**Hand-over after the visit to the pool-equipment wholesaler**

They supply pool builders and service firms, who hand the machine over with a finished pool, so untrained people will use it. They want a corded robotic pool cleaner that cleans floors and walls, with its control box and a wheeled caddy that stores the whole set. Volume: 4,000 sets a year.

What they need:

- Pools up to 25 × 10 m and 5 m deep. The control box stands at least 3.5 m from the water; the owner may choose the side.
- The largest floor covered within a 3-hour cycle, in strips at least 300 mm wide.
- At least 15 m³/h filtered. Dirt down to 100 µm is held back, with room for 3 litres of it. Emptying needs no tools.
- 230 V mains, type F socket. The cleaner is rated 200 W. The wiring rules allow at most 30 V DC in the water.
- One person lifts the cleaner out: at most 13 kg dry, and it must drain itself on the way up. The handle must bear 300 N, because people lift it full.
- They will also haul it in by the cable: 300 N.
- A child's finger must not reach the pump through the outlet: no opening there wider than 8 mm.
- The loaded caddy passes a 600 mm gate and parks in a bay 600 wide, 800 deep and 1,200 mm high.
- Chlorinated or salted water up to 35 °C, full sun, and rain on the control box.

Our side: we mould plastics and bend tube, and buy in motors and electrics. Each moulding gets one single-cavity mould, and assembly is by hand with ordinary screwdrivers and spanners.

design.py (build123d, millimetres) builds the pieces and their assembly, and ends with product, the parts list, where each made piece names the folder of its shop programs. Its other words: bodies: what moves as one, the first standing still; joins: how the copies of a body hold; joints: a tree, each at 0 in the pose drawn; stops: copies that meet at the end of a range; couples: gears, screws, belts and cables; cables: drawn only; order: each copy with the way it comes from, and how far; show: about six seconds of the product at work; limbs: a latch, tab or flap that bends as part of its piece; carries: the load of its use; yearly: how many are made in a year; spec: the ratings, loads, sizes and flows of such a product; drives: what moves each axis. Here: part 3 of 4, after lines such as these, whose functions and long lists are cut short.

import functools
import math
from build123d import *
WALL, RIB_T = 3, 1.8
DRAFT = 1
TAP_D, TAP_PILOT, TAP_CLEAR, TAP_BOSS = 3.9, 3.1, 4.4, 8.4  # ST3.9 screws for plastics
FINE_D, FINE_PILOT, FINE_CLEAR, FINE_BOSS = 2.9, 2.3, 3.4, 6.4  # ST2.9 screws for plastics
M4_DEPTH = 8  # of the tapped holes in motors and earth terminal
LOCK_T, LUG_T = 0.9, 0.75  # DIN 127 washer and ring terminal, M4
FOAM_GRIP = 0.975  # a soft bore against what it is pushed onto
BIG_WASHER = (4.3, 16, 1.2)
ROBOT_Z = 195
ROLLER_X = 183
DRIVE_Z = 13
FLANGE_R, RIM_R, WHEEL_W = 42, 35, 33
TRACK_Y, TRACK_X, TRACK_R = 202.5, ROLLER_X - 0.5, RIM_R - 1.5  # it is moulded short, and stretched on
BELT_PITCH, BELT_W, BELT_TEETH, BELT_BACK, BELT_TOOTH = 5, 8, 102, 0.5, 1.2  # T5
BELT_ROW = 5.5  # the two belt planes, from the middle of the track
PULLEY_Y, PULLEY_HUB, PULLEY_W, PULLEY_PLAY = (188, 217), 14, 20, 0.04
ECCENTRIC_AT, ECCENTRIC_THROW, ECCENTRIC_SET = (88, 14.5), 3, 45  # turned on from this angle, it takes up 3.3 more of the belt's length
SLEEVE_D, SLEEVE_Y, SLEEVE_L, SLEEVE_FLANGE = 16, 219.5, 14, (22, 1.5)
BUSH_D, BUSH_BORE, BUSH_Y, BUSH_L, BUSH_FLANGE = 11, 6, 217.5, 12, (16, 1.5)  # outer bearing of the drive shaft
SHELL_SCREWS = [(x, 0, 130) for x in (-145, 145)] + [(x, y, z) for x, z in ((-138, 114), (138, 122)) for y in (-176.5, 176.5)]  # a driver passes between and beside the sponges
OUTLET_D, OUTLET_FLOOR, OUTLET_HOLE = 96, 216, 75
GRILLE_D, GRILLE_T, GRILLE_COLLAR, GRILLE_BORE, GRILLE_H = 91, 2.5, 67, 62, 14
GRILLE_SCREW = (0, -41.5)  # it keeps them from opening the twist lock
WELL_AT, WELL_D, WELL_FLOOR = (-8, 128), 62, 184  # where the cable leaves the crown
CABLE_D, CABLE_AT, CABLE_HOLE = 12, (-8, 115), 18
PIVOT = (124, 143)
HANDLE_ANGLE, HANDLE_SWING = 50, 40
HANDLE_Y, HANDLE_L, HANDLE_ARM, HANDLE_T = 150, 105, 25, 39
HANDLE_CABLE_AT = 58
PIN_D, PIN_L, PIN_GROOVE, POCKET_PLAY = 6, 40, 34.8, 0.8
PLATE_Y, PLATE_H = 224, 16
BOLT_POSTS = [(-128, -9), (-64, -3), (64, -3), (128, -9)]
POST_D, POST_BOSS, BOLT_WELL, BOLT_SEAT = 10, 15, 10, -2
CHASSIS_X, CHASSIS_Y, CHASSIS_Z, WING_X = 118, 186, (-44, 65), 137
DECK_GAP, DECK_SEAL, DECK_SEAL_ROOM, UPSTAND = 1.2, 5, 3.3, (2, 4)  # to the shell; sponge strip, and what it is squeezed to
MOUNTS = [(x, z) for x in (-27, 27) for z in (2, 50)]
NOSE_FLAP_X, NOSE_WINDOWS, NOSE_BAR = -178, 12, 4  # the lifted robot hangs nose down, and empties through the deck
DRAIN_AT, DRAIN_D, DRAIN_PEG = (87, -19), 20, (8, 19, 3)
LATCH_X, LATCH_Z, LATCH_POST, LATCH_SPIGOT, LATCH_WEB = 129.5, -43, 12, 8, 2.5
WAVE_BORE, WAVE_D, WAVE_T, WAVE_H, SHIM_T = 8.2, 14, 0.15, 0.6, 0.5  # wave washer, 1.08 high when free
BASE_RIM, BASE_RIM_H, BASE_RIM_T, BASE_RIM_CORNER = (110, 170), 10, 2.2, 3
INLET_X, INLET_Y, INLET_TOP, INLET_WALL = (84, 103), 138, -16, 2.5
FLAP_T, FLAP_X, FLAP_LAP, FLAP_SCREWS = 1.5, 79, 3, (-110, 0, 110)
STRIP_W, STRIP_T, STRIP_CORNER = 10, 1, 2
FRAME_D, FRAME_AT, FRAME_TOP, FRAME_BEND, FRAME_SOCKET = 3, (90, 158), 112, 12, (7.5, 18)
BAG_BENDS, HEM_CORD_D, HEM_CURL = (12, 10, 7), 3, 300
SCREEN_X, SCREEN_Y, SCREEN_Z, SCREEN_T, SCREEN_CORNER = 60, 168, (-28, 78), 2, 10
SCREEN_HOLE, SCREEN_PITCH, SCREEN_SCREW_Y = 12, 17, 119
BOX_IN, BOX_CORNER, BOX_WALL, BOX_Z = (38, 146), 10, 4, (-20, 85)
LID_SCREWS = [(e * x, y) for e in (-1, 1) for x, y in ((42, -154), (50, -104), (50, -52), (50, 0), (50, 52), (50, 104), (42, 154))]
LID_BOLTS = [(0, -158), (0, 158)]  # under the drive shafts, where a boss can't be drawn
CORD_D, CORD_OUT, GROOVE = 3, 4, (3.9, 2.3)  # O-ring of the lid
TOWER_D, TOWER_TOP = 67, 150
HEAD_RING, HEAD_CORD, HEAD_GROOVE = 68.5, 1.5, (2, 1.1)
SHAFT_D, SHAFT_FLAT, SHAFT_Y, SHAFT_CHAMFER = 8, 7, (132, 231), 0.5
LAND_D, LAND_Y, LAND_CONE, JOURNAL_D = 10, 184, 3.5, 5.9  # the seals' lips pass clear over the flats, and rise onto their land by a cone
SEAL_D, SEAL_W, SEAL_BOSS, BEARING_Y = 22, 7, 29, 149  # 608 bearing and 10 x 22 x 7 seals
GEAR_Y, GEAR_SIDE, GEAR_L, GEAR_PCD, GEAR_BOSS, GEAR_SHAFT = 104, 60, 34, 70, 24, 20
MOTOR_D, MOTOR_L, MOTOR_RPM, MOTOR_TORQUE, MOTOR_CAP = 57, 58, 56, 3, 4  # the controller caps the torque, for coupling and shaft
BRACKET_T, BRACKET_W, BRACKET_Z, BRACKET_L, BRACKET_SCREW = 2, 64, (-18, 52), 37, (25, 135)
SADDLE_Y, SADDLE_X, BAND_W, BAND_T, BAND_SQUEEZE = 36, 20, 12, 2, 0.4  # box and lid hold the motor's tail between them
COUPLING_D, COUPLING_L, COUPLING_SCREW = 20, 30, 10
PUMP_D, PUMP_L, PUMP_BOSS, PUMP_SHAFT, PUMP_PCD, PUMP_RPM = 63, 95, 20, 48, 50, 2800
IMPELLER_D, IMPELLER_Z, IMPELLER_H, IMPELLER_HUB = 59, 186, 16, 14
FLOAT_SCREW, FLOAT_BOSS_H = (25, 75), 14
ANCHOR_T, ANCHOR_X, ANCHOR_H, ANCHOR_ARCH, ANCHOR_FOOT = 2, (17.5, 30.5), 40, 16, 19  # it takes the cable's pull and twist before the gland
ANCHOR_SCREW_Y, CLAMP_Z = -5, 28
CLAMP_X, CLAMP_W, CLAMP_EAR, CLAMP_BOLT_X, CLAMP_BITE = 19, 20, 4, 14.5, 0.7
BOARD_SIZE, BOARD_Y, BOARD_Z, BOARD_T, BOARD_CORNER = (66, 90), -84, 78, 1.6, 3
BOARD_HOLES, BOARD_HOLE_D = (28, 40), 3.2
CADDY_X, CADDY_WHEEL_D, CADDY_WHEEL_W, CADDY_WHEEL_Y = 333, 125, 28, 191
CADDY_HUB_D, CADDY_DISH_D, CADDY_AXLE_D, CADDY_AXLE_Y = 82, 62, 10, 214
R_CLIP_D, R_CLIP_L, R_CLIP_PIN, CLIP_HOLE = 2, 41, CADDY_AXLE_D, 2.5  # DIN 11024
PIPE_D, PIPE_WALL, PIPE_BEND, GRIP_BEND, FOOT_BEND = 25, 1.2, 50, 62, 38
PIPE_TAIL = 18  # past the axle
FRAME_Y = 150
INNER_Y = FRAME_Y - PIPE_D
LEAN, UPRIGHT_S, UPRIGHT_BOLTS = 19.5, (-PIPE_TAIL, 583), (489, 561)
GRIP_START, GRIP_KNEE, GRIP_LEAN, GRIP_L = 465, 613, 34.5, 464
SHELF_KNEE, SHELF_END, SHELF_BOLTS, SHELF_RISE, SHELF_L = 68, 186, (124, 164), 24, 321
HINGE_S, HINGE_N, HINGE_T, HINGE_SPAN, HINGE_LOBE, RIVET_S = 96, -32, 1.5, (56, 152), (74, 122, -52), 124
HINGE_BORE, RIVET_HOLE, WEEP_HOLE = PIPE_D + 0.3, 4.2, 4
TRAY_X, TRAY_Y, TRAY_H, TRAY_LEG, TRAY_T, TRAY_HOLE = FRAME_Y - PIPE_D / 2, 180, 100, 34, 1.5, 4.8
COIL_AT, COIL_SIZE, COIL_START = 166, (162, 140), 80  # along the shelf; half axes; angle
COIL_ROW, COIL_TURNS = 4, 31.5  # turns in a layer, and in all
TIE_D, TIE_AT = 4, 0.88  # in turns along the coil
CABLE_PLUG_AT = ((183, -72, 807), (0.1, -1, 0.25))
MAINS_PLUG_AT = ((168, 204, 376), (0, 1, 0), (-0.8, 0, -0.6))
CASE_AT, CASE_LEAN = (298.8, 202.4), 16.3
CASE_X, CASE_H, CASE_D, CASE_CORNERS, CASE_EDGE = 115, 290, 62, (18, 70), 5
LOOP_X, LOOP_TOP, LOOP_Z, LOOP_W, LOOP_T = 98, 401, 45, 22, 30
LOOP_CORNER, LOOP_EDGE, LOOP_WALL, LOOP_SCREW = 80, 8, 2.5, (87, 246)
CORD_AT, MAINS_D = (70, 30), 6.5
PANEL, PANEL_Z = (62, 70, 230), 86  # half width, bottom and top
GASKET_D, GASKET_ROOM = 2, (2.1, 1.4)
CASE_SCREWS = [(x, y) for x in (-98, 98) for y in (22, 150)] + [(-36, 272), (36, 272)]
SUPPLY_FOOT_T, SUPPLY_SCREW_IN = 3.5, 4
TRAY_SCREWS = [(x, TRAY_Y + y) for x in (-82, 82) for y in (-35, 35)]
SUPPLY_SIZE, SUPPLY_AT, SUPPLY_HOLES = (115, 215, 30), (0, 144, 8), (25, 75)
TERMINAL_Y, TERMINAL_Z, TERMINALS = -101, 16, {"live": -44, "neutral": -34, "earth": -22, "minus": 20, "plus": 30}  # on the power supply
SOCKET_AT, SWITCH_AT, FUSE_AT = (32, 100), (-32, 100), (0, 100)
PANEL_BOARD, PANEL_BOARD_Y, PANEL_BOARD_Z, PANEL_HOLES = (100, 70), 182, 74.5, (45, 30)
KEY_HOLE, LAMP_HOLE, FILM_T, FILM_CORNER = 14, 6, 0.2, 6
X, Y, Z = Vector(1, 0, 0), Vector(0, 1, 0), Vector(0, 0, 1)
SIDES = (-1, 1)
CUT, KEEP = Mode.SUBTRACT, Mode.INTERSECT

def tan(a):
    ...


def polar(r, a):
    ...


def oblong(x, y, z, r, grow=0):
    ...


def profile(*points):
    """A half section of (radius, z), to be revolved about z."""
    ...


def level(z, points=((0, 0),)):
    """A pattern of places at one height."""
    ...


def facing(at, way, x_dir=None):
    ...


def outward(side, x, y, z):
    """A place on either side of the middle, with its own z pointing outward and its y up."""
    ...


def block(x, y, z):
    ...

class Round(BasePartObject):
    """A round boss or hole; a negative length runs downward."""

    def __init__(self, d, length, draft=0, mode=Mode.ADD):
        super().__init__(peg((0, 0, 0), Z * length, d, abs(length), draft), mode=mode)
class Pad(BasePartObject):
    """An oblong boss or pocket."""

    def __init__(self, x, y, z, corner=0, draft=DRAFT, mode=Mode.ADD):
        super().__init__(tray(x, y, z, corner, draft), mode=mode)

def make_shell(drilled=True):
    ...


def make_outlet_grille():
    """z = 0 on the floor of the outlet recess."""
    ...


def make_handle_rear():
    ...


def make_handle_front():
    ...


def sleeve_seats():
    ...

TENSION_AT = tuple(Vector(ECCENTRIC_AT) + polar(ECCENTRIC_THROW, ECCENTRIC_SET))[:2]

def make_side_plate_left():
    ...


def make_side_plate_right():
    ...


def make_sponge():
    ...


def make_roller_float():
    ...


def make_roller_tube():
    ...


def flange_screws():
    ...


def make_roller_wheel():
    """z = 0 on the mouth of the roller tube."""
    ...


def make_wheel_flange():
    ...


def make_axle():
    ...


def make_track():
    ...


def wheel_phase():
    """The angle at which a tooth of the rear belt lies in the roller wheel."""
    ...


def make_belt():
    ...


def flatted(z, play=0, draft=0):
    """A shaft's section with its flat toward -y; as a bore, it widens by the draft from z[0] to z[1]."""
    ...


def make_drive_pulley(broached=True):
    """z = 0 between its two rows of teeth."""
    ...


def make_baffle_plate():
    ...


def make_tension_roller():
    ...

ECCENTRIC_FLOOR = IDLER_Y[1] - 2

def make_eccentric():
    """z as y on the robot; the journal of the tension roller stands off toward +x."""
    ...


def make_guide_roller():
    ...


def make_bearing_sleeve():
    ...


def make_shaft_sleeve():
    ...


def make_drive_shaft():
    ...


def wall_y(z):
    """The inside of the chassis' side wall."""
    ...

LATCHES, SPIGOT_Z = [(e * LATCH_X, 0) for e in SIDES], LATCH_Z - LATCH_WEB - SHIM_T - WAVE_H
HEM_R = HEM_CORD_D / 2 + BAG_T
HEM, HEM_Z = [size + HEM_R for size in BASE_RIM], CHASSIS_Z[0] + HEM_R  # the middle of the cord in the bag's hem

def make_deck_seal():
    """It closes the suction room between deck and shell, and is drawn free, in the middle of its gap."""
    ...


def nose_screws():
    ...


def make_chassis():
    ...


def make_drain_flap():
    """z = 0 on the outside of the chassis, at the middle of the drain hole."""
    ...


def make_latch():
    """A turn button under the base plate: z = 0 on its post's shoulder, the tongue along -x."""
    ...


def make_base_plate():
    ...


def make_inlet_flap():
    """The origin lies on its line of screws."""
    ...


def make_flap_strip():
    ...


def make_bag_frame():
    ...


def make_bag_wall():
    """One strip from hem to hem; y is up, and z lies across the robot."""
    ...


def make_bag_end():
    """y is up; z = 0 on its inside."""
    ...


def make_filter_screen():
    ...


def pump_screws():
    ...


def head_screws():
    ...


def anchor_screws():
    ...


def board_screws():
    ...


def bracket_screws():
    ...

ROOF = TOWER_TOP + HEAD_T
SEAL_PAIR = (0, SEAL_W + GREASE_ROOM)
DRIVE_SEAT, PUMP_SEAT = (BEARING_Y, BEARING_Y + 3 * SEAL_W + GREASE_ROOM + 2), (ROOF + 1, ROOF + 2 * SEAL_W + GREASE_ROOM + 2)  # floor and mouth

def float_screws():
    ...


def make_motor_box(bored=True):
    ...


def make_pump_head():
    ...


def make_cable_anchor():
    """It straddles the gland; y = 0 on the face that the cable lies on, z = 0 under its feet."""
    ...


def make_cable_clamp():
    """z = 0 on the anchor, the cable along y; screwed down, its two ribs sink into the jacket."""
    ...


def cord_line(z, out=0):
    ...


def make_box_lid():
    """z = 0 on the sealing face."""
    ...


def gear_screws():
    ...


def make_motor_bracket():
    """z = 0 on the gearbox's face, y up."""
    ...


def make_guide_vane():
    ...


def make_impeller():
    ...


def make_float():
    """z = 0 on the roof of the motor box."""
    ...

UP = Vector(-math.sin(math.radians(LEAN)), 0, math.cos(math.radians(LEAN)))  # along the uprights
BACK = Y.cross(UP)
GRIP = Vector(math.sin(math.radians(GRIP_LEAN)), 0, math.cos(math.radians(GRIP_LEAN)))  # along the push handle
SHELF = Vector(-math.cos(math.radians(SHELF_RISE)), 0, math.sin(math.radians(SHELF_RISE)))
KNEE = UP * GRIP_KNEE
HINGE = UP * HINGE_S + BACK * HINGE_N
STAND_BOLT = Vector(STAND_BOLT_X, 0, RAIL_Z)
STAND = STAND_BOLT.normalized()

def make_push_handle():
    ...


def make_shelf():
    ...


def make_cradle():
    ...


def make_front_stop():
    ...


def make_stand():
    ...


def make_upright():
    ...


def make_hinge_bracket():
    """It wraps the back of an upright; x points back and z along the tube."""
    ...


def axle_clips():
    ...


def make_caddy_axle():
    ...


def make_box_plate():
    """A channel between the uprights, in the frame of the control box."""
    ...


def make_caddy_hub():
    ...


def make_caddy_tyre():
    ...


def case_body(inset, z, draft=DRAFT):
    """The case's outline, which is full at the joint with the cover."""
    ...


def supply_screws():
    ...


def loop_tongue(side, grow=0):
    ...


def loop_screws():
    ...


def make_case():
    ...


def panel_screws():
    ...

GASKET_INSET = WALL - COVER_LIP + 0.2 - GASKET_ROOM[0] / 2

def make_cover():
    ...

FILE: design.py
def loop_body(inset):
    """Half of the control box's carrying loop, from its parting at z = 0."""
    z, leg, foot = (0, LOOP_T / 2 - inset), LOOP_W - inset, CASE_H - 90
    outer, inner = LOOP_CORNER - inset, LOOP_CORNER - leg
    with BuildPart() as half:
        Pad(LOOP_X - inset, (foot, LOOP_TOP - inset), z, (0, 0, outer, outer), 2)
        Pad(LOOP_X - leg, (foot - 10, LOOP_TOP - leg), z, (0, 0, inner, inner), -2, CUT)
        fillet([e for e in half.faces().sort_by(Axis.Z)[-1].edges() if e.center().Y > foot + 10], LOOP_EDGE - inset)
        add(case_body(-0.2 - inset, (0, 20), -DRAFT), mode=CUT)
    return half.part


def make_loop_half():
    with BuildPart() as half:
        add(loop_body(0))
        add(loop_body(LOOP_WALL), mode=CUT)
        add([block(*loop_tongue(s), (0, WALL)) - loop_body(1) for s in SIDES])  # tongues
        with Locations(*loop_screws()):
            Hole(TAP_CLEAR / 2)
    return half.part


def make_key_film():
    with BuildPart() as film:
        with BuildSketch():
            RectangleRounded(*PANEL_BOARD, FILM_CORNER)
        extrude(amount=FILM_T)
    return film.part


def bare_board(size, holes):
    with BuildPart() as board:
        with BuildSketch():
            RectangleRounded(*size, BOARD_CORNER)
            with GridLocations(2 * holes[0], 2 * holes[1], 2, 2):
                Circle(BOARD_HOLE_D / 2, mode=CUT)
        extrude(amount=BOARD_T)
    return board.part


def make_controller_board():
    return bare_board(BOARD_SIZE, BOARD_HOLES)


def make_panel_board():
    return bare_board(PANEL_BOARD, PANEL_HOLES)


# ---------------------------------------------------------------- bought parts
def hexagon(across_flats, z=0):
    return Face(Wire.make_polygon([polar(across_flats / math.sqrt(3), a) + Z * z for a in range(0, 360, 60)]))


def ring(bore, outside, z):
    return profile((bore / 2, z[0]), (outside / 2, z[0]), (outside / 2, z[1]), (bore / 2, z[1]))


def pan_screw(d, length, head, height, point=0.5):
    with BuildPart() as screw:
        shank = [(0, -length), (d / 2 - min(point, 0.4 * d), -length), (d / 2, point - length), (d / 2, 0)]
        revolve(profile(*shank, (head / 2, 0), (head / 2, 0.5 * height), (0.32 * head, height), (0, height)))
        with BuildSketch(Plane.XY.offset(height)):
            Rectangle(d, d / 5)
            Rectangle(d / 5, d)
        extrude(amount=-0.6 * height, mode=CUT)
    return screw.part


def make_tapping_screw(d, length):
    return pan_screw(d, length, 1.9 * d, 0.83 * d, 0.8 * d)


def make_m4_screw(length):
    return pan_screw(4, length, 8, 3.1)


def make_m6_bolt(length):
    with BuildPart() as bolt:
        revolve(profile((0, -length), (2.4, -length), (3, 0.6 - length), (3, 0), (5.25, 0), (5.25, 0.5), (4.7, 1.4), (2.5, 3.3), (0, 3.3)))
        extrude(hexagon(4, 1.2), amount=3, mode=CUT)
    return bolt.part


def make_lock_nut(d, across_flats, body, height):
    with BuildPart() as nut:
        extrude(hexagon(across_flats), amount=body)
        with level(body):
            Round(0.94 * across_flats, height - body, 20)
        Hole(d / 2)
    return nut.part


def make_washer(bore, outside, t):
    with BuildPart() as washer:
        revolve(ring(bore, outside, (0, t)))
    return washer.part


def make_wave_washer():
    def edge(d):
        return Edge.make_spline([polar(d / 2, a) + Z * (WAVE_H - WAVE_T) * (1 + math.cos(math.radians(3 * a))) / 2 for a in range(0, 360, 10)], periodic=True)

    with BuildPart() as washer:
        extrude(Face.make_surface_from_curves(edge(WAVE_BORE), edge(WAVE_D)), amount=WAVE_T, dir=Z)
    return washer.part


def make_lock_washer():
    with BuildPart() as washer:
        revolve(ring(4.6, 7.6, (0, LOCK_T)))
        Pad((0, 5), 0.15, (0, LOCK_T), draft=0, mode=CUT)
    return washer.part


def make_ring_terminal():
    """The wire leaves along x."""
    with BuildPart() as lug:
        revolve(ring(4.3, 8, (0, LUG_T)))
        Pad((3, 7.5), 1.4, (0, LUG_T), draft=0)
        with Locations(facing((7, 0, 1.65), X)):
            Round(4.3, 10)
    return lug.part


def make_set_screw():
    with BuildPart() as screw:
        revolve(profile((0, -6), (1.5, -6), (2, -5.5), (2, 0), (0, 0)))
        extrude(hexagon(2), amount=-2, mode=CUT)
    return screw.part


def make_shaft_seal():
    r, h, w = LAND_D / 2, (SEAL_D - LAND_D) / 2, SEAL_W
    case = [(0.93, 0), (1, 0.1), (1, 0.9), (0.93, 1), (0.76, 1), (0.72, 0.95), (0.72, 0.28)]
    lip = [(0.3, 0.28), (0.25, 0.42), (0.3, 0.56), (0.4, 0.62), (0.4, 0.72), (0.36, 0.88), (0.23, 0.95), (0, 0.78), (0, 0.7), (0.2, 0.28), (0.22, 0)]
    with BuildPart() as seal:
        revolve(profile(*[(r + a * h, b * w) for a, b in case + lip]))
    return seal.part


def cord(line, d):
    with BuildPart() as loop:
        with BuildSketch(Plane(line @ 0, z_dir=line % 0)):
            Circle(d / 2)
        sweep(path=line)
    return loop.part


def make_lid_cord():
    return cord(cord_line(0), CORD_D)


def make_head_ring():
    with BuildPart() as o_ring:
        Torus(HEAD_RING / 2, HEAD_CORD / 2)
    return o_ring.part


def make_hem_cord():
    return cord(oblong((-HEM[0], HEM[0]), (-HEM[1], HEM[1]), HEM_Z, HEM_R), HEM_CORD_D)


def make_cover_gasket():
    x, (low, high) = CASE_X - GASKET_INSET, (r - GASKET_INSET for r in CASE_CORNERS)
    return cord(oblong((-x, x), (GASKET_INSET, CASE_H - GASKET_INSET), CASE_D + GASKET_ROOM[1] / 2, (low, low, high, high)), GASKET_D)


def make_gearmotor():
    end = -GEAR_L - MOTOR_L
    with BuildPart() as motor:
        for corner, length in ((5, M4_DEPTH), (18, GEAR_L)):  # flange and gearbox
            with BuildSketch():
                RectangleRounded(GEAR_SIDE, GEAR_SIDE, corner)
            extrude(amount=-length)
        # pilot, can and encoder cap
        revolve(profile((0, 2), (GEAR_BOSS / 2, 2), (GEAR_BOSS / 2, -GEAR_L), (MOTOR_D / 2, -GEAR_L), (MOTOR_D / 2, end + 10), (20, end + 8), (20, end), (0, end)))
        with Locations(*gear_screws()):
            Hole(2, M4_DEPTH)
        Hole(SHAFT_D / 2 + 0.05, 12)
    return motor.part


def make_gearmotor_shaft():
    with BuildPart() as shaft:
        with level(-12):
            Round(SHAFT_D, 18)
        add(flatted((6, GEAR_SHAFT)))
    return shaft.part


def make_coupling():
    with BuildPart() as coupling:  # two hubs and a spider
        revolve(ring(SHAFT_D, COUPLING_D, (-COUPLING_L / 2, COUPLING_L / 2)))
        with Locations(*[facing(Z * s * COUPLING_SCREW, -Y) for s in SIDES]):
            Round(4, COUPLING_D, mode=CUT)
    return coupling.part


def make_pump_motor():
    r = PUMP_D / 2
    with BuildPart() as motor:
        cap = [(r, 14 - PUMP_L), (r - 1.5, 14 - PUMP_L), (r - 1.5, 2 - PUMP_L), (r - 3.5, -PUMP_L), (0, -PUMP_L)]
        revolve(profile((0, 2), (PUMP_BOSS / 2, 2), (PUMP_BOSS / 2, 0), (r - 1, 0), (r, -1), *cap))
        with PolarLocations(0, 2):  # brush holders
            Pad((12, r - 3), 5, (-PUMP_L, -PUMP_L - 4), draft=0)
        with Locations(*pump_screws()):
            Hole(2, M4_DEPTH)
        Hole(LAND_D / 2 + 0.05, 30)
    return motor.part


def make_pump_shaft():
    flat = IMPELLER_Z - TOWER_TOP - 1
    with BuildPart() as shaft:
        revolve(profile((0, -30), (LAND_D / 2, -30), (LAND_D / 2, flat - 3 - LAND_CONE), (SHAFT_D / 2, flat - 3), (SHAFT_D / 2, flat), (0, flat)))
        add(flatted((flat, PUMP_SHAFT)))
        with level(PUMP_SHAFT):
            Hole(2, 10)
    return shaft.part


def make_gland(d, across_flats, height, cable):
    r = across_flats / 2
    with BuildPart() as gland:
        dome = [(r - 0.3, 7), (r - 0.3, 0.75 * height), (r - 1.5, 0.9 * height), (cable / 2 + 1.5, height), (0, height)]
        revolve(profile((0, -10), (d / 2, -10), (d / 2, 0), (r - 1.5, 0), (r - 1.5, 7), *dome))
        extrude(hexagon(across_flats), amount=5)
        extrude(hexagon(across_flats, 7), amount=0.65 * height - 7)
        Hole(cable / 2)
    return gland.part


def make_panel_nut(d, across_flats, t):
    with BuildPart() as nut:
        extrude(hexagon(across_flats), amount=t)
        Hole(d / 2)
    return nut.part


def make_grommet(grip, play=0.25):
    r, bore = CABLE_HOLE / 2, CABLE_D / 2 + play
    half = [(bore, grip / 2 + 1), (bore + 1, grip / 2 + 2), (r, grip / 2 + 2), (r + 1.4, grip / 2 + 0.8), (r + 1.4, grip / 2), (r, grip / 2)]
    with BuildPart() as grommet:
        revolve(profile(*half, *[(a, -b) for a, b in half[::-1]]))
    return grommet.part


def make_clevis_pin():
    r = PIN_D / 2
    with BuildPart() as pin:
        groove = [(r, -PIN_GROOVE), (2.5, -PIN_GROOVE), (2.5, -PIN_GROOVE - 0.75), (r, -PIN_GROOVE - 0.75)]  # DIN 6799 5
        revolve(profile((0, 2), (5, 2), (5, 0), (r, 0), *groove, (r, 2.6 - PIN_L), (r - 0.6, 2 - PIN_L), (0, 2 - PIN_L)))
    return pin.part


def make_e_clip():
    with BuildPart() as clip:
        revolve(ring(5, 11, (0, 0.7)))
        Pad((0, 9), 2.05, (-1, 2), draft=0, mode=CUT)
    return clip.part


def make_r_clip():
    grip = (R_CLIP_PIN + R_CLIP_D) / 2 + 0.05  # the wire's middle, round the pin
    loop, bend = 2.4 * R_CLIP_D, 2 * R_CLIP_D
    # the bends before and behind the pin have their centres at (-x, y) and (x, y); the loop's is at (back, loop)
    y = 3.2 * R_CLIP_D
    x = math.sqrt((grip + bend) ** 2 - y ** 2)
    back = -x - math.sqrt((bend + loop) ** 2 - (y - loop) ** 2)
    f, g = loop / (loop + bend), grip / (grip + bend)
    tip = R_CLIP_L + back - loop - R_CLIP_D / 2
    with BuildPart() as clip:
        with BuildLine() as wire:
            Line((tip, 0), (back, 0))
            a = TangentArc((back, 0), (back + f * (-x - back), loop + f * (y - loop)), tangent=(-1, 0))
            b = TangentArc(a @ 1, (-g * x, g * y), tangent=a % 1)
            c = TangentArc(b @ 1, (g * x, g * y), tangent=b % 1)
            TangentArc(c @ 1, (x + 0.77 * bend, y - 0.64 * bend), tangent=c % 1)  # the lip
        with BuildSketch(Plane((tip, 0, 0), z_dir=(-1, 0, 0))):
            Circle(R_CLIP_D / 2)
        sweep(path=wire.line)
        chamfer(clip.faces().filter_by(Plane.YZ).sort_by(Axis.X)[-1].edges(), 0.2 * R_CLIP_D)
    return clip.part


def make_blind_rivet():
    grip = HINGE_T + PIPE_WALL + 0.5
    with BuildPart() as rivet:
        revolve(profile((1.1, 1.3), (2.4, 1.1), (4, 0.2), (4, 0), (2, 0), (2, -grip), (2.8, -grip), (2.8, -grip - 2), (2, -grip - 3.5), (1.1, -grip - 3.5)))
    return rivet.part


def make_tube_plug():
    r = PIPE_D / 2 - PIPE_WALL + 0.045
    with BuildPart() as plug:
        revolve(profile((0, 2.5), (PIPE_D / 2 - 2, 2.2), (PIPE_D / 2, 1), (PIPE_D / 2, 0), (r, 0), (r, -9), (r - 0.6, -10), (r - 2, -10), (r - 2, 0), (0, 0)))
    return plug.part


def supply_threads():
    """Four in its base, and the one of the earth screw, as (mouth, way, depth)."""
    base = [(Vector(a * SUPPLY_HOLES[0], b * SUPPLY_HOLES[1]), Z, SUPPLY_SCREW_IN) for a in SIDES for b in SIDES]
    return [*base, (Vector(TERMINALS["earth"], TERMINAL_Y, TERMINAL_Z), -Z, M4_DEPTH)]


def make_supply():
    w, l, h = SUPPLY_SIZE
    with BuildPart() as supply:
        with BuildSketch():
            Rectangle(w, l)
        extrude(amount=h)
        Pad(w / 2 - 2, (-l / 2, 16 - l / 2), (TERMINAL_Z, h), draft=0, mode=CUT)  # terminal row
        for at, way, depth in supply_threads():
            with Locations(facing(at, way)):
                Round(4, depth, mode=CUT)
    return supply.part


def make_rocker_switch():
    with BuildPart() as switch:
        Pad(9.5, 6.35, (0, -11), draft=0)
        Pad(10.5, 7.5, (0, 2), draft=0)
        with BuildSketch(Plane.XZ):
            Polygon((-8.3, 2), (8.3, 2), (8.3, 5.1), (-8.3, 2.5), align=None)
        extrude(amount=5, both=True)
        Pad(10.1, 3, (-WALL, -WALL - 4), 0, 8)  # spring wings
        with GridLocations(7, 0, 2, 1):  # tabs
            Pad(0.4, 2.4, (-11, -17.1), draft=0)
    return switch.part


def make_fuse_holder():
    with BuildPart() as holder:
        revolve(profile((0, 8), (5.5, 8), (6, 2), (7.5, 2), (7.5, 0), (6, 0), (6, -12), (5, -12), (5, -30), (0, -30)))
    return holder.part


def make_socket():
    with BuildPart() as socket:
        revolve(profile((0, 3), (8, 3), (8, 12), (10.5, 12), (10.5, 3), (13, 3), (13, 0), (10, 0), (10, -11), (8, -11), (8, -16), (0, -16)))
    return socket.part


def make_cable_plug():
    """The cable enters at z = 0."""
    with BuildPart() as plug:
        revolve(profile((0, 0), (7.5, 0), (9.5, 8), (10.5, 30), (12, 30), (12, 48), (0, 48)))
        with BuildSketch(Plane.XY.offset(31)):  # fluted nut
            Polygon(*[polar(14.5 - k % 2, 15 * k) for k in range(24)], align=None)
        extrude(amount=17)
        with level(48):
            Hole(10.5, 9)
        with level(38), PolarLocations(4.5, 4):
            Round(2.4, 8)
    return plug.part


def make_mains_plug():
    """An angled CEE 7/7 plug; the cord enters at z = 0, and the pins point along x."""
    with BuildPart() as plug:
        Round(8, 16, -5)
        with Locations(facing((22, 0, 30), X, Y)):
            Round(36.8, -28)
            with GridLocations(19, 0, 2, 1):
                Round(4.8, 19)
            with PolarLocations(0, 2):  # channels of the earth clips
                Pad(4.5, (15.2, 20), (0, -17.5), draft=0, mode=CUT)
    return plug.part


# ---------------------------------------------------------------- where things stand
ROBOT = Pos(0, 0, ROBOT_Z)
CADDY = Pos(CADDY_X, 0, CADDY_WHEEL_D / 2)
CASE = facing((CASE_AT[0], 0, CASE_AT[1]), (1, 0, tan(CASE_LEAN)), Y)
HANDLE = ROBOT * facing((PIVOT[0], 0, PIVOT[1]), (tan(HANDLE_ANGLE), 0, -1), Y)
CORNERS = [(s, e) for s in SIDES for e in SIDES]  # side (left, right) and end (front, rear)
OVER = Rot(0, 180, 0)
PIN_HEAD_Y = HANDLE_Y - HANDLE_ARM - POCKET_PLAY - WALL - 0.4
LIFT, LIFT_WAY = 420, (UP - Y * 1.5).normalized()  # by its raised handle, the robot leaves the caddy upward and to the side
COUPLING_Y = (GEAR_Y + GEAR_SHAFT + SHAFT_Y[0]) / 2
FLOAT_Z = BOX_Z[1] + BOX_WALL
ARM_Y = HANDLE_Y - HANDLE_ARM / 2
ANCHOR = ROBOT * Pos(CABLE_AT[0], CABLE_AT[1] + CABLE_D / 2, FLOAT_Z + FLOAT_BOSS_H)
CLAMP = ANCHOR * facing(Z * CLAMP_Z, -Y, X)


def on_side(side, x, y, z):
    return ROBOT * outward(side, x, y, z)


def roller(side, end, y):
    return on_side(side, end * ROLLER_X, y, 0) * Rot(0, 0, -side * end * wheel_phase())


def in_row(side, end, x, z):
    """On the middle of the track, turned so that its own +z lies toward the belt of that end."""
    return on_side(side, x, TRACK_Y, z) * (OVER if side * end > 0 else Pos())


def on_eccentric(side, end, y):
    """Turned so that its lobe lies up and outward."""
    return on_side(side, end * ECCENTRIC_AT[0], y, ECCENTRIC_AT[1]) * Rot(0, 0, 180 - ECCENTRIC_SET if side * end > 0 else ECCENTRIC_SET)


def below(x, y, z):
    return ROBOT * Pos(x, y, z) * OVER


def on_upright(side):
    return CADDY * facing(Y * side * FRAME_Y, UP, BACK)


def through(at, side, y):
    """On a cross hole of the caddy, pointing outward."""
    return CADDY * outward(side, at.X, y, at.Z)


def spot(place, *point):
    return [round(v, 2) for v in (place * Pos(*point)).position] if point else [round(v, 2) for v in place.position]


def way(place, *direction):
    return [round(v, 4) for v in ((place * Pos(*direction)).position - place.position).normalized()]


def coil_point(turns):
    """The cable's bundle on the shelf, fanned out in front and pressed together at the back."""
    a = math.radians(COIL_START - 360 * turns)
    layer, place = divmod(turns, COIL_ROW)  # laid layer on layer
    out = COIL_ROW / 2 * math.cos(math.pi * (layer + place / COIL_ROW)) * (CABLE_D - 1)
    up = turns / COIL_ROW * (CABLE_D - 1) * (0.92 + 0.24 * math.cos(a)) + 3 * math.sin(a + 2.4 * turns)
    out += 0.12 * up * (1 + math.cos(a)) + 2.5 * math.sin(2 * a + 1.7 * turns)
    foot = PIPE_D / 2 + CABLE_D / 2 + 3.5
    middle = CADDY.position + KNEE + GRIP * SHELF_KNEE + SHELF * COIL_AT + Y.cross(SHELF) * (foot + up)
    return middle + SHELF * (COIL_SIZE[0] + out) * math.cos(a) + Y * (COIL_SIZE[1] + out) * math.sin(a)


def wound(point, turns, steps=6):
    return [("frame", Pos(), point(k / steps), point(k / steps + 0.01) - point(max(k / steps - 0.01, 0))) for k in range(round(steps * turns) + 1)]


def tie_point(turns):
    """A cord goes twice round the bundle."""
    strands = [coil_point(k + TIE_AT - 0.012 * turns) for k in range(int(COIL_TURNS))]
    middle, along = sum(strands, Vector()) / len(strands), coil_point(TIE_AT + 0.01) - coil_point(TIE_AT)
    out = Y.cross(SHELF).rotate(Axis((0, 0, 0), along), 360 * turns)
    return middle + out * (max((p - middle).dot(out) for p in strands) + (CABLE_D + TIE_D) / 2)


def on_controller(socket, pin=0):
    """A lead's end in one of the controller board's sockets."""
    return "robot", ROBOT, (pin - socket[0], BOARD_Y + socket[1], BOARD_Z - BOARD_T), -Z

def on_panel(socket, pin=0):
    return "frame", CASE, (socket[0] + pin, PANEL_BOARD_Y + socket[1], PANEL_BOARD_Z), -Z


def on_supply(terminal):
    return "frame", CASE * Pos(SUPPLY_AT), (TERMINALS[terminal], TERMINAL_Y, TERMINAL_Z), Z


def into(end):
    """The same end, where the lead arrives."""
    return *end[:3], -end[3]


def lead(d, finish, *points):
    """A cable through (body, place, point, direction)."""
    return {"d": d, "finish": finish, "through": [[body, spot(place, at), way(place, heading)] for body, place, at, heading in points]}


CADDY_BOLTS = [(at, s) for at in (*(UP * h for h in UPRIGHT_BOLTS), *(KNEE + GRIP * h for h in SHELF_BOLTS), STAND_BOLT) for s in SIDES]
PIPE_ENDS = [(UP * UPRIGHT_S[1], FRAME_Y, UP), (UP * UPRIGHT_S[0], FRAME_Y, -UP), (UP * GRIP_START, INNER_Y, -UP),
             (KNEE + GRIP * SHELF_END, FRAME_Y, GRIP), (STAND * -PIPE_TAIL, INNER_Y, -STAND)]
PLUGGED = [facing(at + Y * s * y, out) for at, y, out in PIPE_ENDS for s in SIDES]
HINGE_OUT = HINGE_BORE / 2 + HINGE_T
CABLE_PLUG = facing(*CABLE_PLUG_AT)
MAINS_PLUG = facing(*MAINS_PLUG_AT)
EARTH = CASE * Pos(SUPPLY_AT) * Pos(TERMINALS["earth"], TERMINAL_Y, TERMINAL_Z) * Rot(0, 0, -90)
CORD_WALL = CASE_X - (CASE_D - CORD_AT[1]) * tan(DRAFT)
CORD_GLAND = CASE * facing((-CORD_WALL, *CORD_AT), (-1, 0, -tan(DRAFT)))

if __name__ == "__main__":
    st39x16, st39x13, st29 = make_tapping_screw(TAP_D, 16), make_tapping_screw(TAP_D, 13), make_tapping_screw(FINE_D, 9.5)
    m4x8, m4x10, m4x16, m4x45 = make_m4_screw(8), make_m4_screw(10), make_m4_screw(16), make_m4_screw(45)
    m6x40, m6x60 = make_m6_bolt(40), make_m6_bolt(60)
    m4_nut, m6_nut, lock, set_screw = make_lock_nut(4, 7, 3.2, 5), make_lock_nut(6, 10, 5.2, 7), make_lock_washer(), make_set_screw()
    sponge, tube, wheel, flange, axle = make_sponge(), make_roller_tube(), make_roller_wheel(), make_wheel_flange(), make_axle()
    track, belt, pulley, baffle = make_track(), make_belt(), make_drive_pulley(), make_baffle_plate()
    tension, guide, sleeve, shaft, seal = make_tension_roller(), make_guide_roller(), make_bearing_sleeve(), make_drive_shaft(), make_shaft_seal()
    gearmotor, gear_shaft, bracket, coupling = make_gearmotor(), make_gearmotor_shaft(), make_motor_bracket(), make_coupling()
    drain, flap, strip, frame = make_drain_flap(), make_inlet_flap(), make_flap_strip(), make_bag_frame()
    trim, latch, big_washer = make_float(), make_latch(), make_washer(*BIG_WASHER)
    core, eccentric, bush, bag_end = make_roller_float(), make_eccentric(), make_shaft_sleeve(), make_bag_end()
    upright, hinge_bracket, hub, tyre = make_upright(), make_hinge_bracket(), make_caddy_hub(), make_caddy_tyre()
    plug, clip, rivet, loop = make_tube_plug(), make_r_clip(), make_blind_rivet(), make_loop_half()
    assembly = Compound(children=[
        CADDY * make_stand(),  # Stand-1
        CADDY * make_cradle(),  # Cradle-1
        CADDY * make_front_stop(),  # Front stop-1
        CADDY * make_push_handle(),  # Push handle-1
        CADDY * make_shelf(),  # Shelf-1
        *[on_upright(s) * upright for s in SIDES],  # Upright
        *[on_upright(s) * hinge_bracket for s in SIDES],  # Hinge bracket
        *[on_upright(s) * outward(e, 0, HINGE_OUT, RIVET_S) * rivet for s, e in CORNERS],  # Blind rivet
        CASE * make_box_plate(),  # Box plate-1
        *[through(at, s, FRAME_Y + PIPE_D / 2) * m6x60 for at, s in CADDY_BOLTS],  # Frame bolt
        *[through(at, s, INNER_Y - PIPE_D / 2) * OVER * m6_nut for at, s in CADDY_BOLTS],  # Frame nut
        *[through(HINGE, s, FRAME_Y + HINGE_OUT) * m6x40 for s in SIDES],  # Hinge bolt
        *[through(HINGE, s, FRAME_Y - HINGE_OUT) * OVER * m6_nut for s in SIDES],  # Hinge nut
        *[CADDY * at * plug for at in PLUGGED],  # Tube plug
        CADDY * outward(1, 0, 0, 0) * Rot(0, 0, -90) * make_caddy_axle(),  # Caddy axle-1
        *[through(Vector(), s, CADDY_WHEEL_Y) * hub for s in SIDES],  # Caddy wheel hub
        *[through(Vector(), s, CADDY_WHEEL_Y) * tyre for s in SIDES],  # Caddy tyre
        *[through(Vector(), s, CADDY_WHEEL_Y + CADDY_WHEEL_W / 2 + 0.3) * make_washer(10.5, 20, 2) for s in SIDES],  # Axle washer
        *[CADDY * outward(1, 0, y, 0) * Rot(0, 0, -90) * clip for y in axle_clips()],  # Axle clip

        CASE * make_case(),  # Control case-1
        CASE * make_cover(),  # Control cover-1
        CASE * make_cover_gasket(),  # Cover gasket-1
        *[CASE * Pos(0, 0, LOOP_Z) * turn * loop for turn in (Pos(), OVER)],  # Carrying loop half
        *[CASE * Pos(x, y, LOOP_Z + WALL) * st39x16 for x, y in loop_screws()],  # Loop screw
        *[CASE * Pos(x, y, CASE_D - WALL) * OVER * st39x16 for x, y in CASE_SCREWS],  # Cover screw
        *[CASE * Pos(x, y, -TRAY_T) * OVER * st39x13 for x, y in TRAY_SCREWS],  # Box plate screw
        CASE * Pos(SUPPLY_AT) * make_supply(),  # Power supply-1
        *[CASE * Pos(x, y, SUPPLY_AT[2] - SUPPLY_FOOT_T) * OVER * lock for x, y in supply_screws()],  # Supply lock washer
        *[CASE * Pos(x, y, SUPPLY_AT[2] - SUPPLY_FOOT_T - LOCK_T) * OVER * m4x8 for x, y in supply_screws()],  # Supply screw
        EARTH * make_ring_terminal(),  # Earth lug-1
        EARTH * Pos(0, 0, LUG_T) * lock,  # Earth lock washer-1
        EARTH * Pos(0, 0, LUG_T + LOCK_T) * m4x8,  # Earth screw-1
        CASE * Pos(0, PANEL_BOARD_Y, PANEL_BOARD_Z) * make_panel_board(),  # Panel board-1
        *[CASE * Pos(x, y, PANEL_BOARD_Z) * OVER * st29 for x, y in panel_screws()],  # Panel board screw
        CASE * Pos(0, PANEL_BOARD_Y, PANEL_Z) * make_key_film(),  # Key film-1
        CASE * Pos(*SWITCH_AT, PANEL_Z) * Rot(0, 0, 90) * make_rocker_switch(),  # Mains switch-1
        CASE * Pos(*FUSE_AT, PANEL_Z) * make_fuse_holder(),  # Fuse holder-1
        CASE * Pos(*FUSE_AT, PANEL_Z - WALL) * OVER * make_panel_nut(12, 14, 4),  # Fuse holder nut-1
        CASE * Pos(*SOCKET_AT, PANEL_Z) * make_socket(),  # Cable socket-1
        CASE * Pos(*SOCKET_AT, PANEL_Z - WALL) * OVER * make_panel_nut(20, 24, 5),  # Cable socket nut-1
        CORD_GLAND * make_gland(16, 22, 22, MAINS_D),  # Cord gland-1
        CORD_GLAND * Pos(0, 0, -WALL) * OVER * make_panel_nut(16, 22, 5),  # Cord gland nut-1
        MAINS_PLUG * make_mains_plug(),  # Mains plug-1
        CABLE_PLUG * make_cable_plug(),  # Cable plug-1

        ROBOT * make_chassis(),  # Chassis-1
        ROBOT * make_deck_seal(),  # Deck seal-1
        ROBOT * make_shell(),  # Shell-1
        *[below(x, y, z - WALL) * st39x16 for x, y, z in SHELL_SCREWS],  # Shell screw
        ROBOT * Pos(0, 0, OUTLET_FLOOR) * make_outlet_grille(),  # Outlet grille-1
        ROBOT * Pos(*GRILLE_SCREW, OUTLET_FLOOR + GRILLE_T) * st29,  # Grille screw-1
        ROBOT * Pos(*CABLE_AT, WELL_FLOOR - WALL / 2) * make_grommet(WALL, 0),  # Shell grommet-1
        HANDLE * make_handle_front(),  # Handle front-1
        HANDLE * make_handle_rear(),  # Handle rear-1
        HANDLE * facing((ARM_Y, HANDLE_CABLE_AT, 0), X) * make_grommet(HANDLE_ARM),  # Handle grommet-1
        *[on_side(s, PIVOT[0], PIN_HEAD_Y, PIVOT[1]) * OVER * make_clevis_pin() for s in SIDES],  # Handle pin
        *[on_side(s, PIVOT[0], PIN_HEAD_Y + PIN_GROOVE + 0.02, PIVOT[1]) * Rot(0, 0, 90) * make_e_clip() for s in SIDES],  # Handle clip
        on_side(-1, 0, PLATE_Y, 0) * make_side_plate_left(),  # Side plate left-1
        on_side(-1, 0, -PLATE_Y, 0) * make_side_plate_right(),  # Side plate right-1
        *[on_side(s, x, PLATE_Y + BOLT_SEAT, z) * m4x45 for s in SIDES for x, z in BOLT_POSTS],  # Side plate bolt
        *[on_side(s, x, wall_y(z + 2), z) * OVER * m4_nut for s in SIDES for x, z in BOLT_POSTS],  # Side plate nut
        *[on_side(s, x, SLEEVE_Y + SLEEVE_FLANGE[1], z) * sleeve for s in SIDES for x, z in sleeve_seats()],  # Bearing sleeve
        *[on_side(s, 0, BUSH_Y + BUSH_FLANGE[1], DRIVE_Z) * bush for s in SIDES],  # Shaft sleeve
        *[on_side(1, e * ROLLER_X, 0, 0) * axle for e in SIDES],  # Roller axle
        *[on_side(1, e * ROLLER_X, -1.25, 0) * make_washer(13, 24, 2.5) for e in SIDES],  # Thrust washer
        *[roller(s, e, 0) * tube for s, e in CORNERS],  # Roller tube
        *[roller(s, e, 0) * core for s, e in CORNERS],  # Roller float
        *[roller(s, e, 0) * sponge for s, e in CORNERS],  # Sponge
        *[roller(s, e, CHASSIS_Y) * wheel for s, e in CORNERS],  # Roller wheel
        *[roller(s, e, CHASSIS_Y + WHEEL_W - 2 * WALL) * flange for s, e in CORNERS],  # Wheel flange
        *[roller(s, e, CHASSIS_Y + WHEEL_W - WALL) * Pos(p) * st29 for s, e in CORNERS for p in flange_screws()],  # Flange screw
        *[on_side(s, 0, TRACK_Y, 0) * track for s in SIDES],  # Track
        *[in_row(s, e, 0, 0) * Pos(0, 0, BELT_ROW) * belt for s, e in CORNERS],  # Timing belt
        *[in_row(s, e, e * TENSION_AT[0], TENSION_AT[1]) * tension for s, e in CORNERS],  # Tension roller
        *[on_eccentric(s, e, 0) * eccentric for s, e in CORNERS],  # Eccentric
        *[on_eccentric(s, e, ECCENTRIC_FLOOR) * OVER * st39x16 for s, e in CORNERS],  # Eccentric screw
        *[in_row(s, -e, e * BOLT_POSTS[3][0], BOLT_POSTS[3][1]) * guide for s, e in CORNERS],  # Guide roller
        *[on_side(s, 0, TRACK_Y, DRIVE_Z) * pulley for s in SIDES],  # Drive pulley
        *[in_row(s, e, 0, DRIVE_Z) * Pos(0, 0, PULLEY_W / 2) * baffle for s, e in CORNERS],  # Baffle plate

        ROBOT * make_motor_box(),  # Motor box-1
        *[on_side(s, x, CHASSIS_Y, z) * st39x16 for s in SIDES for x, z in MOUNTS],  # Motor box screw
        ROBOT * Pos(0, 0, BOX_Z[0]) * make_box_lid(),  # Motor box lid-1
        ROBOT * Pos(0, 0, BOX_Z[0] - GROOVE[1] / 2) * make_lid_cord(),  # Lid O-ring-1
        *[below(x, y, BOX_Z[0] - BOX_WALL) * st39x16 for x, y in LID_SCREWS],  # Lid screw
        *[below(x, y, BOX_Z[0] - BOX_WALL) * m4x16 for x, y in LID_BOLTS],  # Lid bolt
        *[ROBOT * Pos(x, y, BOX_Z[0] + BOX_WALL) * m4_nut for x, y in LID_BOLTS],  # Lid nut
        *[on_side(s, 0, GEAR_Y, DRIVE_Z) * gearmotor for s in SIDES],  # Drive gearmotor
        *[on_side(s, 0, GEAR_Y, DRIVE_Z) * gear_shaft for s in SIDES],  # Gearmotor shaft
        *[on_side(s, 0, GEAR_Y, DRIVE_Z) * bracket for s in SIDES],  # Motor bracket
        *[on_side(s, 0, SADDLE_Y - BAND_W / 2, DRIVE_Z) * make_washer(FOAM_GRIP * MOTOR_D, MOTOR_D + 2 * BAND_T, BAND_W) for s in SIDES],  # Motor band
        *[on_side(s, 0, GEAR_Y + BRACKET_T, DRIVE_Z) * Pos(p) * lock for s in SIDES for p in gear_screws()],  # Gearmotor lock washer
        *[on_side(s, 0, GEAR_Y + BRACKET_T + LOCK_T, DRIVE_Z) * Pos(p) * m4x8 for s in SIDES for p in gear_screws()],  # Gearmotor screw
        *[below(x, y, BRACKET_Z[1] - BRACKET_T) * st39x16 for x, y in bracket_screws()],  # Bracket screw
        *[on_side(s, 0, COUPLING_Y, DRIVE_Z) * coupling for s in SIDES],  # Coupling
        *[below(0, s * (COUPLING_Y + e * COUPLING_SCREW), DRIVE_Z + SHAFT_D / 2 - SHAFT_FLAT - 6) * set_screw for s, e in CORNERS],  # Set screw, thread lock
        *[on_side(s, 0, SHAFT_Y[0], DRIVE_Z) * shaft for s in SIDES],  # Drive shaft
        *[on_side(s, 0, BEARING_Y, DRIVE_Z) * make_washer(12.6, SEAL_D, SEAL_W) for s in SIDES],  # Bearing outer ring
        *[on_side(s, 0, BEARING_Y, DRIVE_Z) * make_washer(SHAFT_D, 12.5, SEAL_W) for s in SIDES],  # Bearing inner ring
        *[on_side(s, 0, BEARING_Y + SEAL_W + 1 + y, DRIVE_Z) * seal for s in SIDES for y in SEAL_PAIR],  # Drive shaft seal
        ROBOT * Pos(0, 0, TOWER_TOP) * make_pump_motor(),  # Pump motor-1
        ROBOT * Pos(0, 0, TOWER_TOP) * make_pump_shaft(),  # Pump motor shaft-1
        ROBOT * Pos(0, 0, TOWER_TOP) * make_pump_head(),  # Pump head-1
        ROBOT * Pos(0, 0, TOWER_TOP - HEAD_GROOVE[1] / 2) * make_head_ring(),  # Head O-ring-1
        *[ROBOT * Pos(p + Z * ROOF) * st39x16 for p in head_screws()],  # Head screw
        *[ROBOT * Pos(0, 0, PUMP_SEAT[0] + z) * seal for z in SEAL_PAIR],  # Pump shaft seal
        *[ROBOT * Pos(p + Z * ROOF) * make_washer(4.1, 8.6, 1) for p in pump_screws()],  # Sealing washer
        *[ROBOT * Pos(p + Z * (ROOF + 1)) * m4x10 for p in pump_screws()],  # Pump motor screw, thread lock
        ROBOT * make_guide_vane(),  # Guide vane-1
        ROBOT * Pos(0, 0, IMPELLER_Z) * make_impeller(),  # Impeller-1
        ROBOT * Pos(0, 0, IMPELLER_Z + IMPELLER_H + 0.2) * m4x10,  # Impeller screw, thread lock-1
        below(0, BOARD_Y, BOARD_Z) * make_controller_board(),  # Controller board-1
        *[below(x, y, BOARD_Z - BOARD_T) * st29 for x, y in board_screws()],  # Board screw
        ROBOT * Pos(*CABLE_AT, BOX_Z[1] + BOX_WALL) * make_gland(20, 25, 27, CABLE_D),  # Cable gland-1
        below(*CABLE_AT, BOX_Z[1]) * make_panel_nut(20, 26, 6),  # Cable gland nut-1
        ANCHOR * make_cable_anchor(),  # Cable anchor-1
        *[ROBOT * Pos(x, y, FLOAT_Z + FLOAT_BOSS_H + ANCHOR_T) * st39x13 for x, y in anchor_screws()],  # Anchor screw
        CLAMP * make_cable_clamp(),  # Cable clamp-1
        *[CLAMP * Pos(s * CLAMP_BOLT_X, 0, -ANCHOR_T) * OVER * m4x16 for s in SIDES],  # Clamp bolt
        *[CLAMP * Pos(s * CLAMP_BOLT_X, 0, CLAMP_EAR) * m4_nut for s in SIDES],  # Clamp nut
        *[ROBOT * Pos(0, 0, FLOAT_Z) * Rot(0, 0, a) * trim for a in (180, 0)],  # Trim float
        *[ROBOT * Pos(x, y, FLOAT_Z + FLOAT_BOSS_H) * big_washer for x, y in float_screws()],  # Float washer
        *[ROBOT * Pos(x, y, FLOAT_Z + FLOAT_BOSS_H + BIG_WASHER[2]) * st39x13 for x, y in float_screws()],  # Float screw
        ROBOT * make_filter_screen(),  # Filter screen-1
        *[below(0, s * SCREEN_SCREW_Y, SCREEN_Z[0] - SCREEN_T) * st29 for s in SIDES],  # Screen screw
        *[on_side(s, e * DRAIN_AT[0], CHASSIS_Y, DRAIN_AT[1]) * drain for s, e in CORNERS],  # Drain flap
        ROBOT * Pos(NOSE_FLAP_X, 0, CHASSIS_Z[1] - FLAP_T) * flap,  # Nose flap-1
        ROBOT * Pos(NOSE_FLAP_X, 0, CHASSIS_Z[1] - FLAP_T - STRIP_T) * strip,  # Nose strip-1
        *[below(x, y, CHASSIS_Z[1] - FLAP_T - STRIP_T) * st29 for x, y in nose_screws()],  # Nose screw
        *[ROBOT * Rot(0, 0, a) * Pos(LATCH_X, 0, LATCH_Z) * latch for a in (180, 0)],  # Latch
        *[ROBOT * Pos(x, y, SPIGOT_Z + WAVE_H) * make_washer(WAVE_BORE, WAVE_D, SHIM_T) for x, y in LATCHES],  # Latch shim
        *[ROBOT * Pos(x, y, SPIGOT_Z) * make_wave_washer() for x, y in LATCHES],  # Latch spring
        *[below(x, y, SPIGOT_Z) * big_washer for x, y in LATCHES],  # Latch washer
        *[below(x, y, SPIGOT_Z - BIG_WASHER[2]) * st39x13 for x, y in LATCHES],  # Latch screw
        ROBOT * make_base_plate(),  # Base plate-1
        *[ROBOT * Rot(0, 0, a) * Pos(FLAP_X, 0, INLET_TOP) * flap for a in (180, 0)],  # Inlet flap
        *[ROBOT * Pos(e * FLAP_X, 0, INLET_TOP + FLAP_T) * strip for e in SIDES],  # Flap strip
        *[ROBOT * Pos(e * FLAP_X, y, INLET_TOP + FLAP_T + STRIP_T) * st29 for e in SIDES for y in FLAP_SCREWS],  # Flap screw
        *[ROBOT * Pos(e * FRAME_AT[0], 0, 0) * frame for e in SIDES],  # Bag frame
        on_side(-1, 0, 0, 0) * make_bag_wall(),  # Bag wall-1
        *[on_side(s, 0, BASE_RIM[1], 0) * bag_end for s in SIDES],  # Bag end
        ROBOT * make_hem_cord(),  # Hem cord-1
    ])


# ---------------------------------------------------------------- the product
WHITE, BLUE, SILVER, CREAM, BLACK = "#e4e4e6 plastic", "#3f9dbd plastic", "#8e9094 paint", "#ece8dc plastic", "#18181a plastic"
POM, A4, MILD = "acetal (POM)", "stainless steel 316", "mild steel S235"
SIDE_NAMES, END_NAMES = ("left", "right"), ("front", "rear")
CORNER_NAMES = [f"{s} {e}" for s in SIDE_NAMES for e in END_NAMES]
GEARMOTOR = f"DC gear motor {GEAR_SIDE} mm, 24 V, 25 W, 50:1, {MOTOR_RPM} rpm, {MOTOR_TORQUE} N m, Hall encoder"
PUMP_MOTOR = f"DC motor {PUMP_D} mm, 24 V, 100 W, {PUMP_RPM} rpm, 0.35 N m, ball bearings, hard-chromed stainless shaft, with suppression"
CADDY_WHEEL = f"trolley wheel {CADDY_WHEEL_D} x {CADDY_WHEEL_W}, plain bore {CADDY_AXLE_D}"
DRIVE_TURN = 6 * MOTOR_RPM  # degrees a second


def made(material, finish, *names, **more):
    return {name: {"folder": name.lower().replace(" ", "_"), "material": material, "finish": finish, **more} for name in names}


def standard(size, *names):
    return {name: {"bought": size, "material": A4, "finish": "stainless steel"} for name in names}


def bought(names, what, material, finish, grams, **more):
    return {name: {"bought": what, "material": material, "finish": finish, "grams": grams, **more} for name in names.split(", ")}


def thread(male, d, pitch, start, end):
    return {"male": male, "d": d, "pitch": pitch, "from": list(start), "to": list(end)}


def tapped(holes, depth=M4_DEPTH):
    """M4 holes, as (mouth, way)."""
    return [thread(False, 4, 0.7, at, at + inward * depth) for at, inward in holes]


def collar(d, pitch, length):
    """The male thread under a panel part's flange, or, upward, that of its nut."""
    return [thread(length < 0, d, pitch, (0, 0, 0), (0, 0, length))]


def copies(name, *numbers):
    """copies("Pin", 3) is Pin-1 to Pin-3; copies("Pin", 2, 3) is Pin-2 and Pin-3."""
    return [f"{name}-{k}" for k in range(numbers[0] if len(numbers) > 1 else 1, numbers[-1] + 1)]


def share(name, k, count):
    """The copies that belong to the k-th side or roller."""
    return copies(name, k * count + 1, (k + 1) * count)


def put(what, source=None, travel=40, **more):
    way_in = {"from": [round(v, 4) for v in source], "travel": travel} if source else {}
    return {"put": [what] if isinstance(what, str) else what, **way_in, **more}


def both_sides(name, count=1, travel=40, inward=1):
    """Copies that go in across the robot or caddy, the left ones first."""
    return [put(share(name, k, count), Y * s * inward, travel) for k, s in enumerate(SIDES)]


def group(name, source, travel, *steps):
    """It is built aside, and then put in."""
    return [{"group": name, "steps": list(steps)}, put(f"@{name}", source, travel)]


def hinge(name, on, at, axis=(0, 1, 0), **more):
    return {"name": name, "type": "hinge", "on": on, "moves": name, "at": at, "axis": list(axis), **more}


PIECES = {
    # robot
    **made("ASA", WHITE, "Shell"),
    **made("ASA", BLUE, "Side plate left", "Side plate right", "Handle front", "Handle rear"),
    **made("ASA", "#d8d8d2 plastic", "Outlet grille"),
    **made("ABS", CREAM, "Chassis", "Base plate", "Eccentric", "Cable clamp"),
    **made("foam", "#48484a foam", "Sponge"),  # open-cell PVA, which soaks full
    **made(POM, "#8c8c90 plastic", "Roller tube"),
    **made(POM, WHITE, "Roller wheel", "Wheel flange"),
    **made(POM, CREAM, "Drive pulley", "Baffle plate", "Tension roller", "Guide roller", "Shaft sleeve", "Latch"),
    **made("PA6", CREAM, "Bearing sleeve"),
    **made("TPU", "#f09a1e rubber", "Track"),
    **made(A4, "stainless steel", "Roller axle", "Drive shaft", "Bag frame", "Flap strip", "Cable anchor"),
    **made(A4, "stainless steel", "Nose strip", folder="flap_strip"),
    **made("aluminium 6061-T6", "dark grey anodised aluminium", "Pump head"),
    **made("PP-GF30", "black plastic", "Motor box", "Motor box lid", "Impeller"),
    **made("galvanised steel DX51D", "zinc steel", "Motor bracket"),
    **made("ABS", "#55565a plastic", "Guide vane"),
    **made("foam", "white foam", "Trim float", "Roller float"),  # rigid and closed-cell
    **made("FR4", "green", "Controller board", "Panel board"),
    **made("PP", WHITE, "Filter screen"),
    **made("felt", "white fabric", "Bag wall", "Bag end"),  # polyester needle felt of 70 microns
    **made("silicone", "#cfd6d4 rubber", "Drain flap"),
    **made("rubber EPDM", "black rubber", "Inlet flap"),
    **made("rubber EPDM", "black rubber", "Nose flap", folder="inlet_flap"),
    # caddy and control box
    **made(MILD, SILVER, "Stand", "Cradle", "Front stop", "Push handle", "Shelf", "Upright"),
    **made("steel DC01", SILVER, "Hinge bracket", "Box plate"),
    **made(MILD, "zinc steel", "Caddy axle"),
    **made("ABS V0", BLACK, "Control case", "Carrying loop half"),
    **made("ABS V0", "#ececf0 plastic", "Control cover"),
    **made("PET", "#d8dade plastic", "Key film", flexible=True),  # clear over the two lamps
    # standard parts
    **standard("TAPPING 3.9x16", "Shell screw", "Motor box screw", "Lid screw", "Bracket screw", "Head screw", "Eccentric screw", "Loop screw", "Cover screw"),
    **standard("TAPPING 3.9x13", "Box plate screw", "Float screw", "Anchor screw", "Latch screw"),
    **standard("TAPPING 2.9x9.5", "Flange screw", "Board screw", "Screen screw", "Flap screw", "Nose screw", "Panel board screw", "Grille screw"),
    **standard("ISO7045 M4x8", "Gearmotor screw", "Supply screw", "Earth screw"),
    **standard("ISO7045 M4x10", "Pump motor screw, thread lock", "Impeller screw, thread lock"),
    **standard("ISO7045 M4x16", "Lid bolt", "Clamp bolt"),
    **standard("ISO7045 M4x45", "Side plate bolt"),
    **standard("ISO10511 M4", "Side plate nut", "Lid nut", "Clamp nut"),
    **standard("ISO4026 M4x6", "Set screw, thread lock"),
    **standard("DIN6799 5", "Handle clip"),
    **standard("ISO7380 M6x60", "Frame bolt"),
    **standard("ISO7380 M6x40", "Hinge bolt"),
    **standard("ISO7040 M6", "Frame nut", "Hinge nut"),
    **standard("ISO7089 M10", "Axle washer"),
    "Thrust washer": {"bought": "NYLON M12"},
    "Bearing outer ring": {"bought": "BEARING 608"},
    "Bearing inner ring": {"bought": "BEARING 608"},
    # bought units
    **bought("Drive gearmotor", GEARMOTOR, "steel and zinc", "steel", 1020, threads=tapped((p, -Z) for p in gear_screws())),
    **bought("Gearmotor shaft", GEARMOTOR, "steel C45", "steel", 13),
    **bought("Pump motor", PUMP_MOTOR, "zinc steel", "blackened steel", 1250, threads=tapped((p, -Z) for p in pump_screws())),
    **bought("Pump motor shaft", PUMP_MOTOR, A4, "stainless steel", 30, threads=tapped([(Z * PUMP_SHAFT, -Z)], 10)),
    **bought("Coupling", f"jaw coupling with spider and set screws, 8 x 8, {COUPLING_D} x {COUPLING_L}, 5 N m", "aluminium 6061-T6", "aluminium", 21,
             threads=tapped([(Vector(0, -COUPLING_D / 2, s * COUPLING_SCREW), Y) for s in SIDES], (COUPLING_D - SHAFT_D) / 2)),
    **bought("Timing belt", f"timing belt T5, {BELT_W} wide, endless, {BELT_TEETH * BELT_PITCH} long, {BELT_TEETH} teeth, aramid cords",
             "rubber", "#d9932c rubber", 9, flexible=True),
    **bought("Drive shaft seal, Pump shaft seal", f"rotary shaft seal {LAND_D} x {SEAL_D} x {SEAL_W}, short pressure lip for 5 bar, FKM, stainless spring", "rubber FKM", "black rubber", 4.8),
    **bought("Head O-ring", f"O-ring {HEAD_RING - HEAD_CORD:g} x {HEAD_CORD}, NBR", "rubber NBR", "black rubber", 0.5),
    **bought("Motor band", f"flat EPDM rubber band, {BAND_W} x {BAND_T}, stretched onto {MOTOR_D}", "rubber EPDM", "black rubber", 5),
    **bought("Hem cord", f"elastic cord {HEM_CORD_D} mm, polyester braid, 0.9 m, closed to a ring", "rubber", "white fabric", 6, flexible=True),
    **bought("Cover gasket", f"closed-cell EPDM sponge cord {GASKET_D} mm, 1 m", "foam", "black foam", 1),
    **bought("Lid O-ring", f"O-ring 232 x {CORD_D}, NBR", "rubber NBR", "black rubber", 7),
    **bought("Deck seal", f"self-adhesive closed-cell EPDM sponge strip {DECK_SEAL} x {DECK_SEAL}, 1.6 m", "foam", "black foam", 6),
    **bought("Float washer, Latch washer", "large or penny washer M4, 16 x 1.2, stainless A4", A4, "stainless steel", 1.8),
    **bought("Latch spring", "wave spring washer 8 x 14 x 0.15, for 8 mm shaft, 25 N, stainless", "stainless spring steel 301", "stainless steel", 0.12, flexible=True),
    **bought("Latch shim", "shim ring DIN 988, 8 x 14 x 0.5, stainless A4", A4, "stainless steel", 0.4),
    **bought("Sealing washer", "bonded seal M4, stainless and nitrile", A4, "stainless steel", 0.3),
    **bought("Gearmotor lock washer, Supply lock washer, Earth lock washer", "spring lock washer M4, DIN 127 B, stainless A4", A4, "stainless steel", 0.19),
    **bought("Earth lug", "insulated ring lug for an M4 screw, 0.75 mm2", "copper, tinned", "tin", 0.64),
    **bought("Cable gland", "cable gland M20 x 1.5, cable 7 to 13 mm, nylon, IP68, with sealing ring", "PA6", "light grey", 13, threads=collar(20, 1.5, -10)),
    **bought("Cable gland nut", "gland locknut M20 x 1.5", "PA6", "light grey", 2, threads=collar(20, 1.5, 6)),
    **bought("Cord gland", "nylon cord gland M16 x 1.5, 22 across flats, for a 6.5 mm cord, with sealing ring", "PA6", "white plastic", 8, threads=collar(16, 1.5, -10)),
    **bought("Cord gland nut", "gland locknut M16 x 1.5", "PA6", "white plastic", 2, threads=collar(16, 1.5, 5)),
    **bought("Shell grommet", "rubber grommet for an 18 mm hole, 3 mm panel, bore 11.5, stretched onto the cable", "rubber EPDM", "black rubber", 2),
    **bought("Handle grommet", "rubber sleeve grommet for an 18 mm hole, 25 long", "rubber EPDM", "black rubber", 5),
    **bought("Handle pin", f"clevis pin {PIN_D} x {PIN_L - 2} with groove, stainless A4", A4, "stainless steel", 10),
    **bought("Caddy wheel hub", CADDY_WHEEL, "PP", "#9c9a8c plastic", 70),
    **bought("Caddy tyre", CADDY_WHEEL, "TPE", "#55555c rubber", 170),
    **bought("Axle clip", "R-clip 2 mm, for 8 to 10 mm pin, DIN11024, stainless A2", "spring steel", "stainless steel", 2.39, flexible=True),
    **bought("Blind rivet", "steel blind rivet 4 x 8, dome, zinc steel, grip 2.5 to 4.5", "steel", "zinc steel", 0.8, set=True),
    **bought("Tube plug", "tube end plug, round, for tube 25 x 1-2", "LDPE", "black plastic", 2.5),
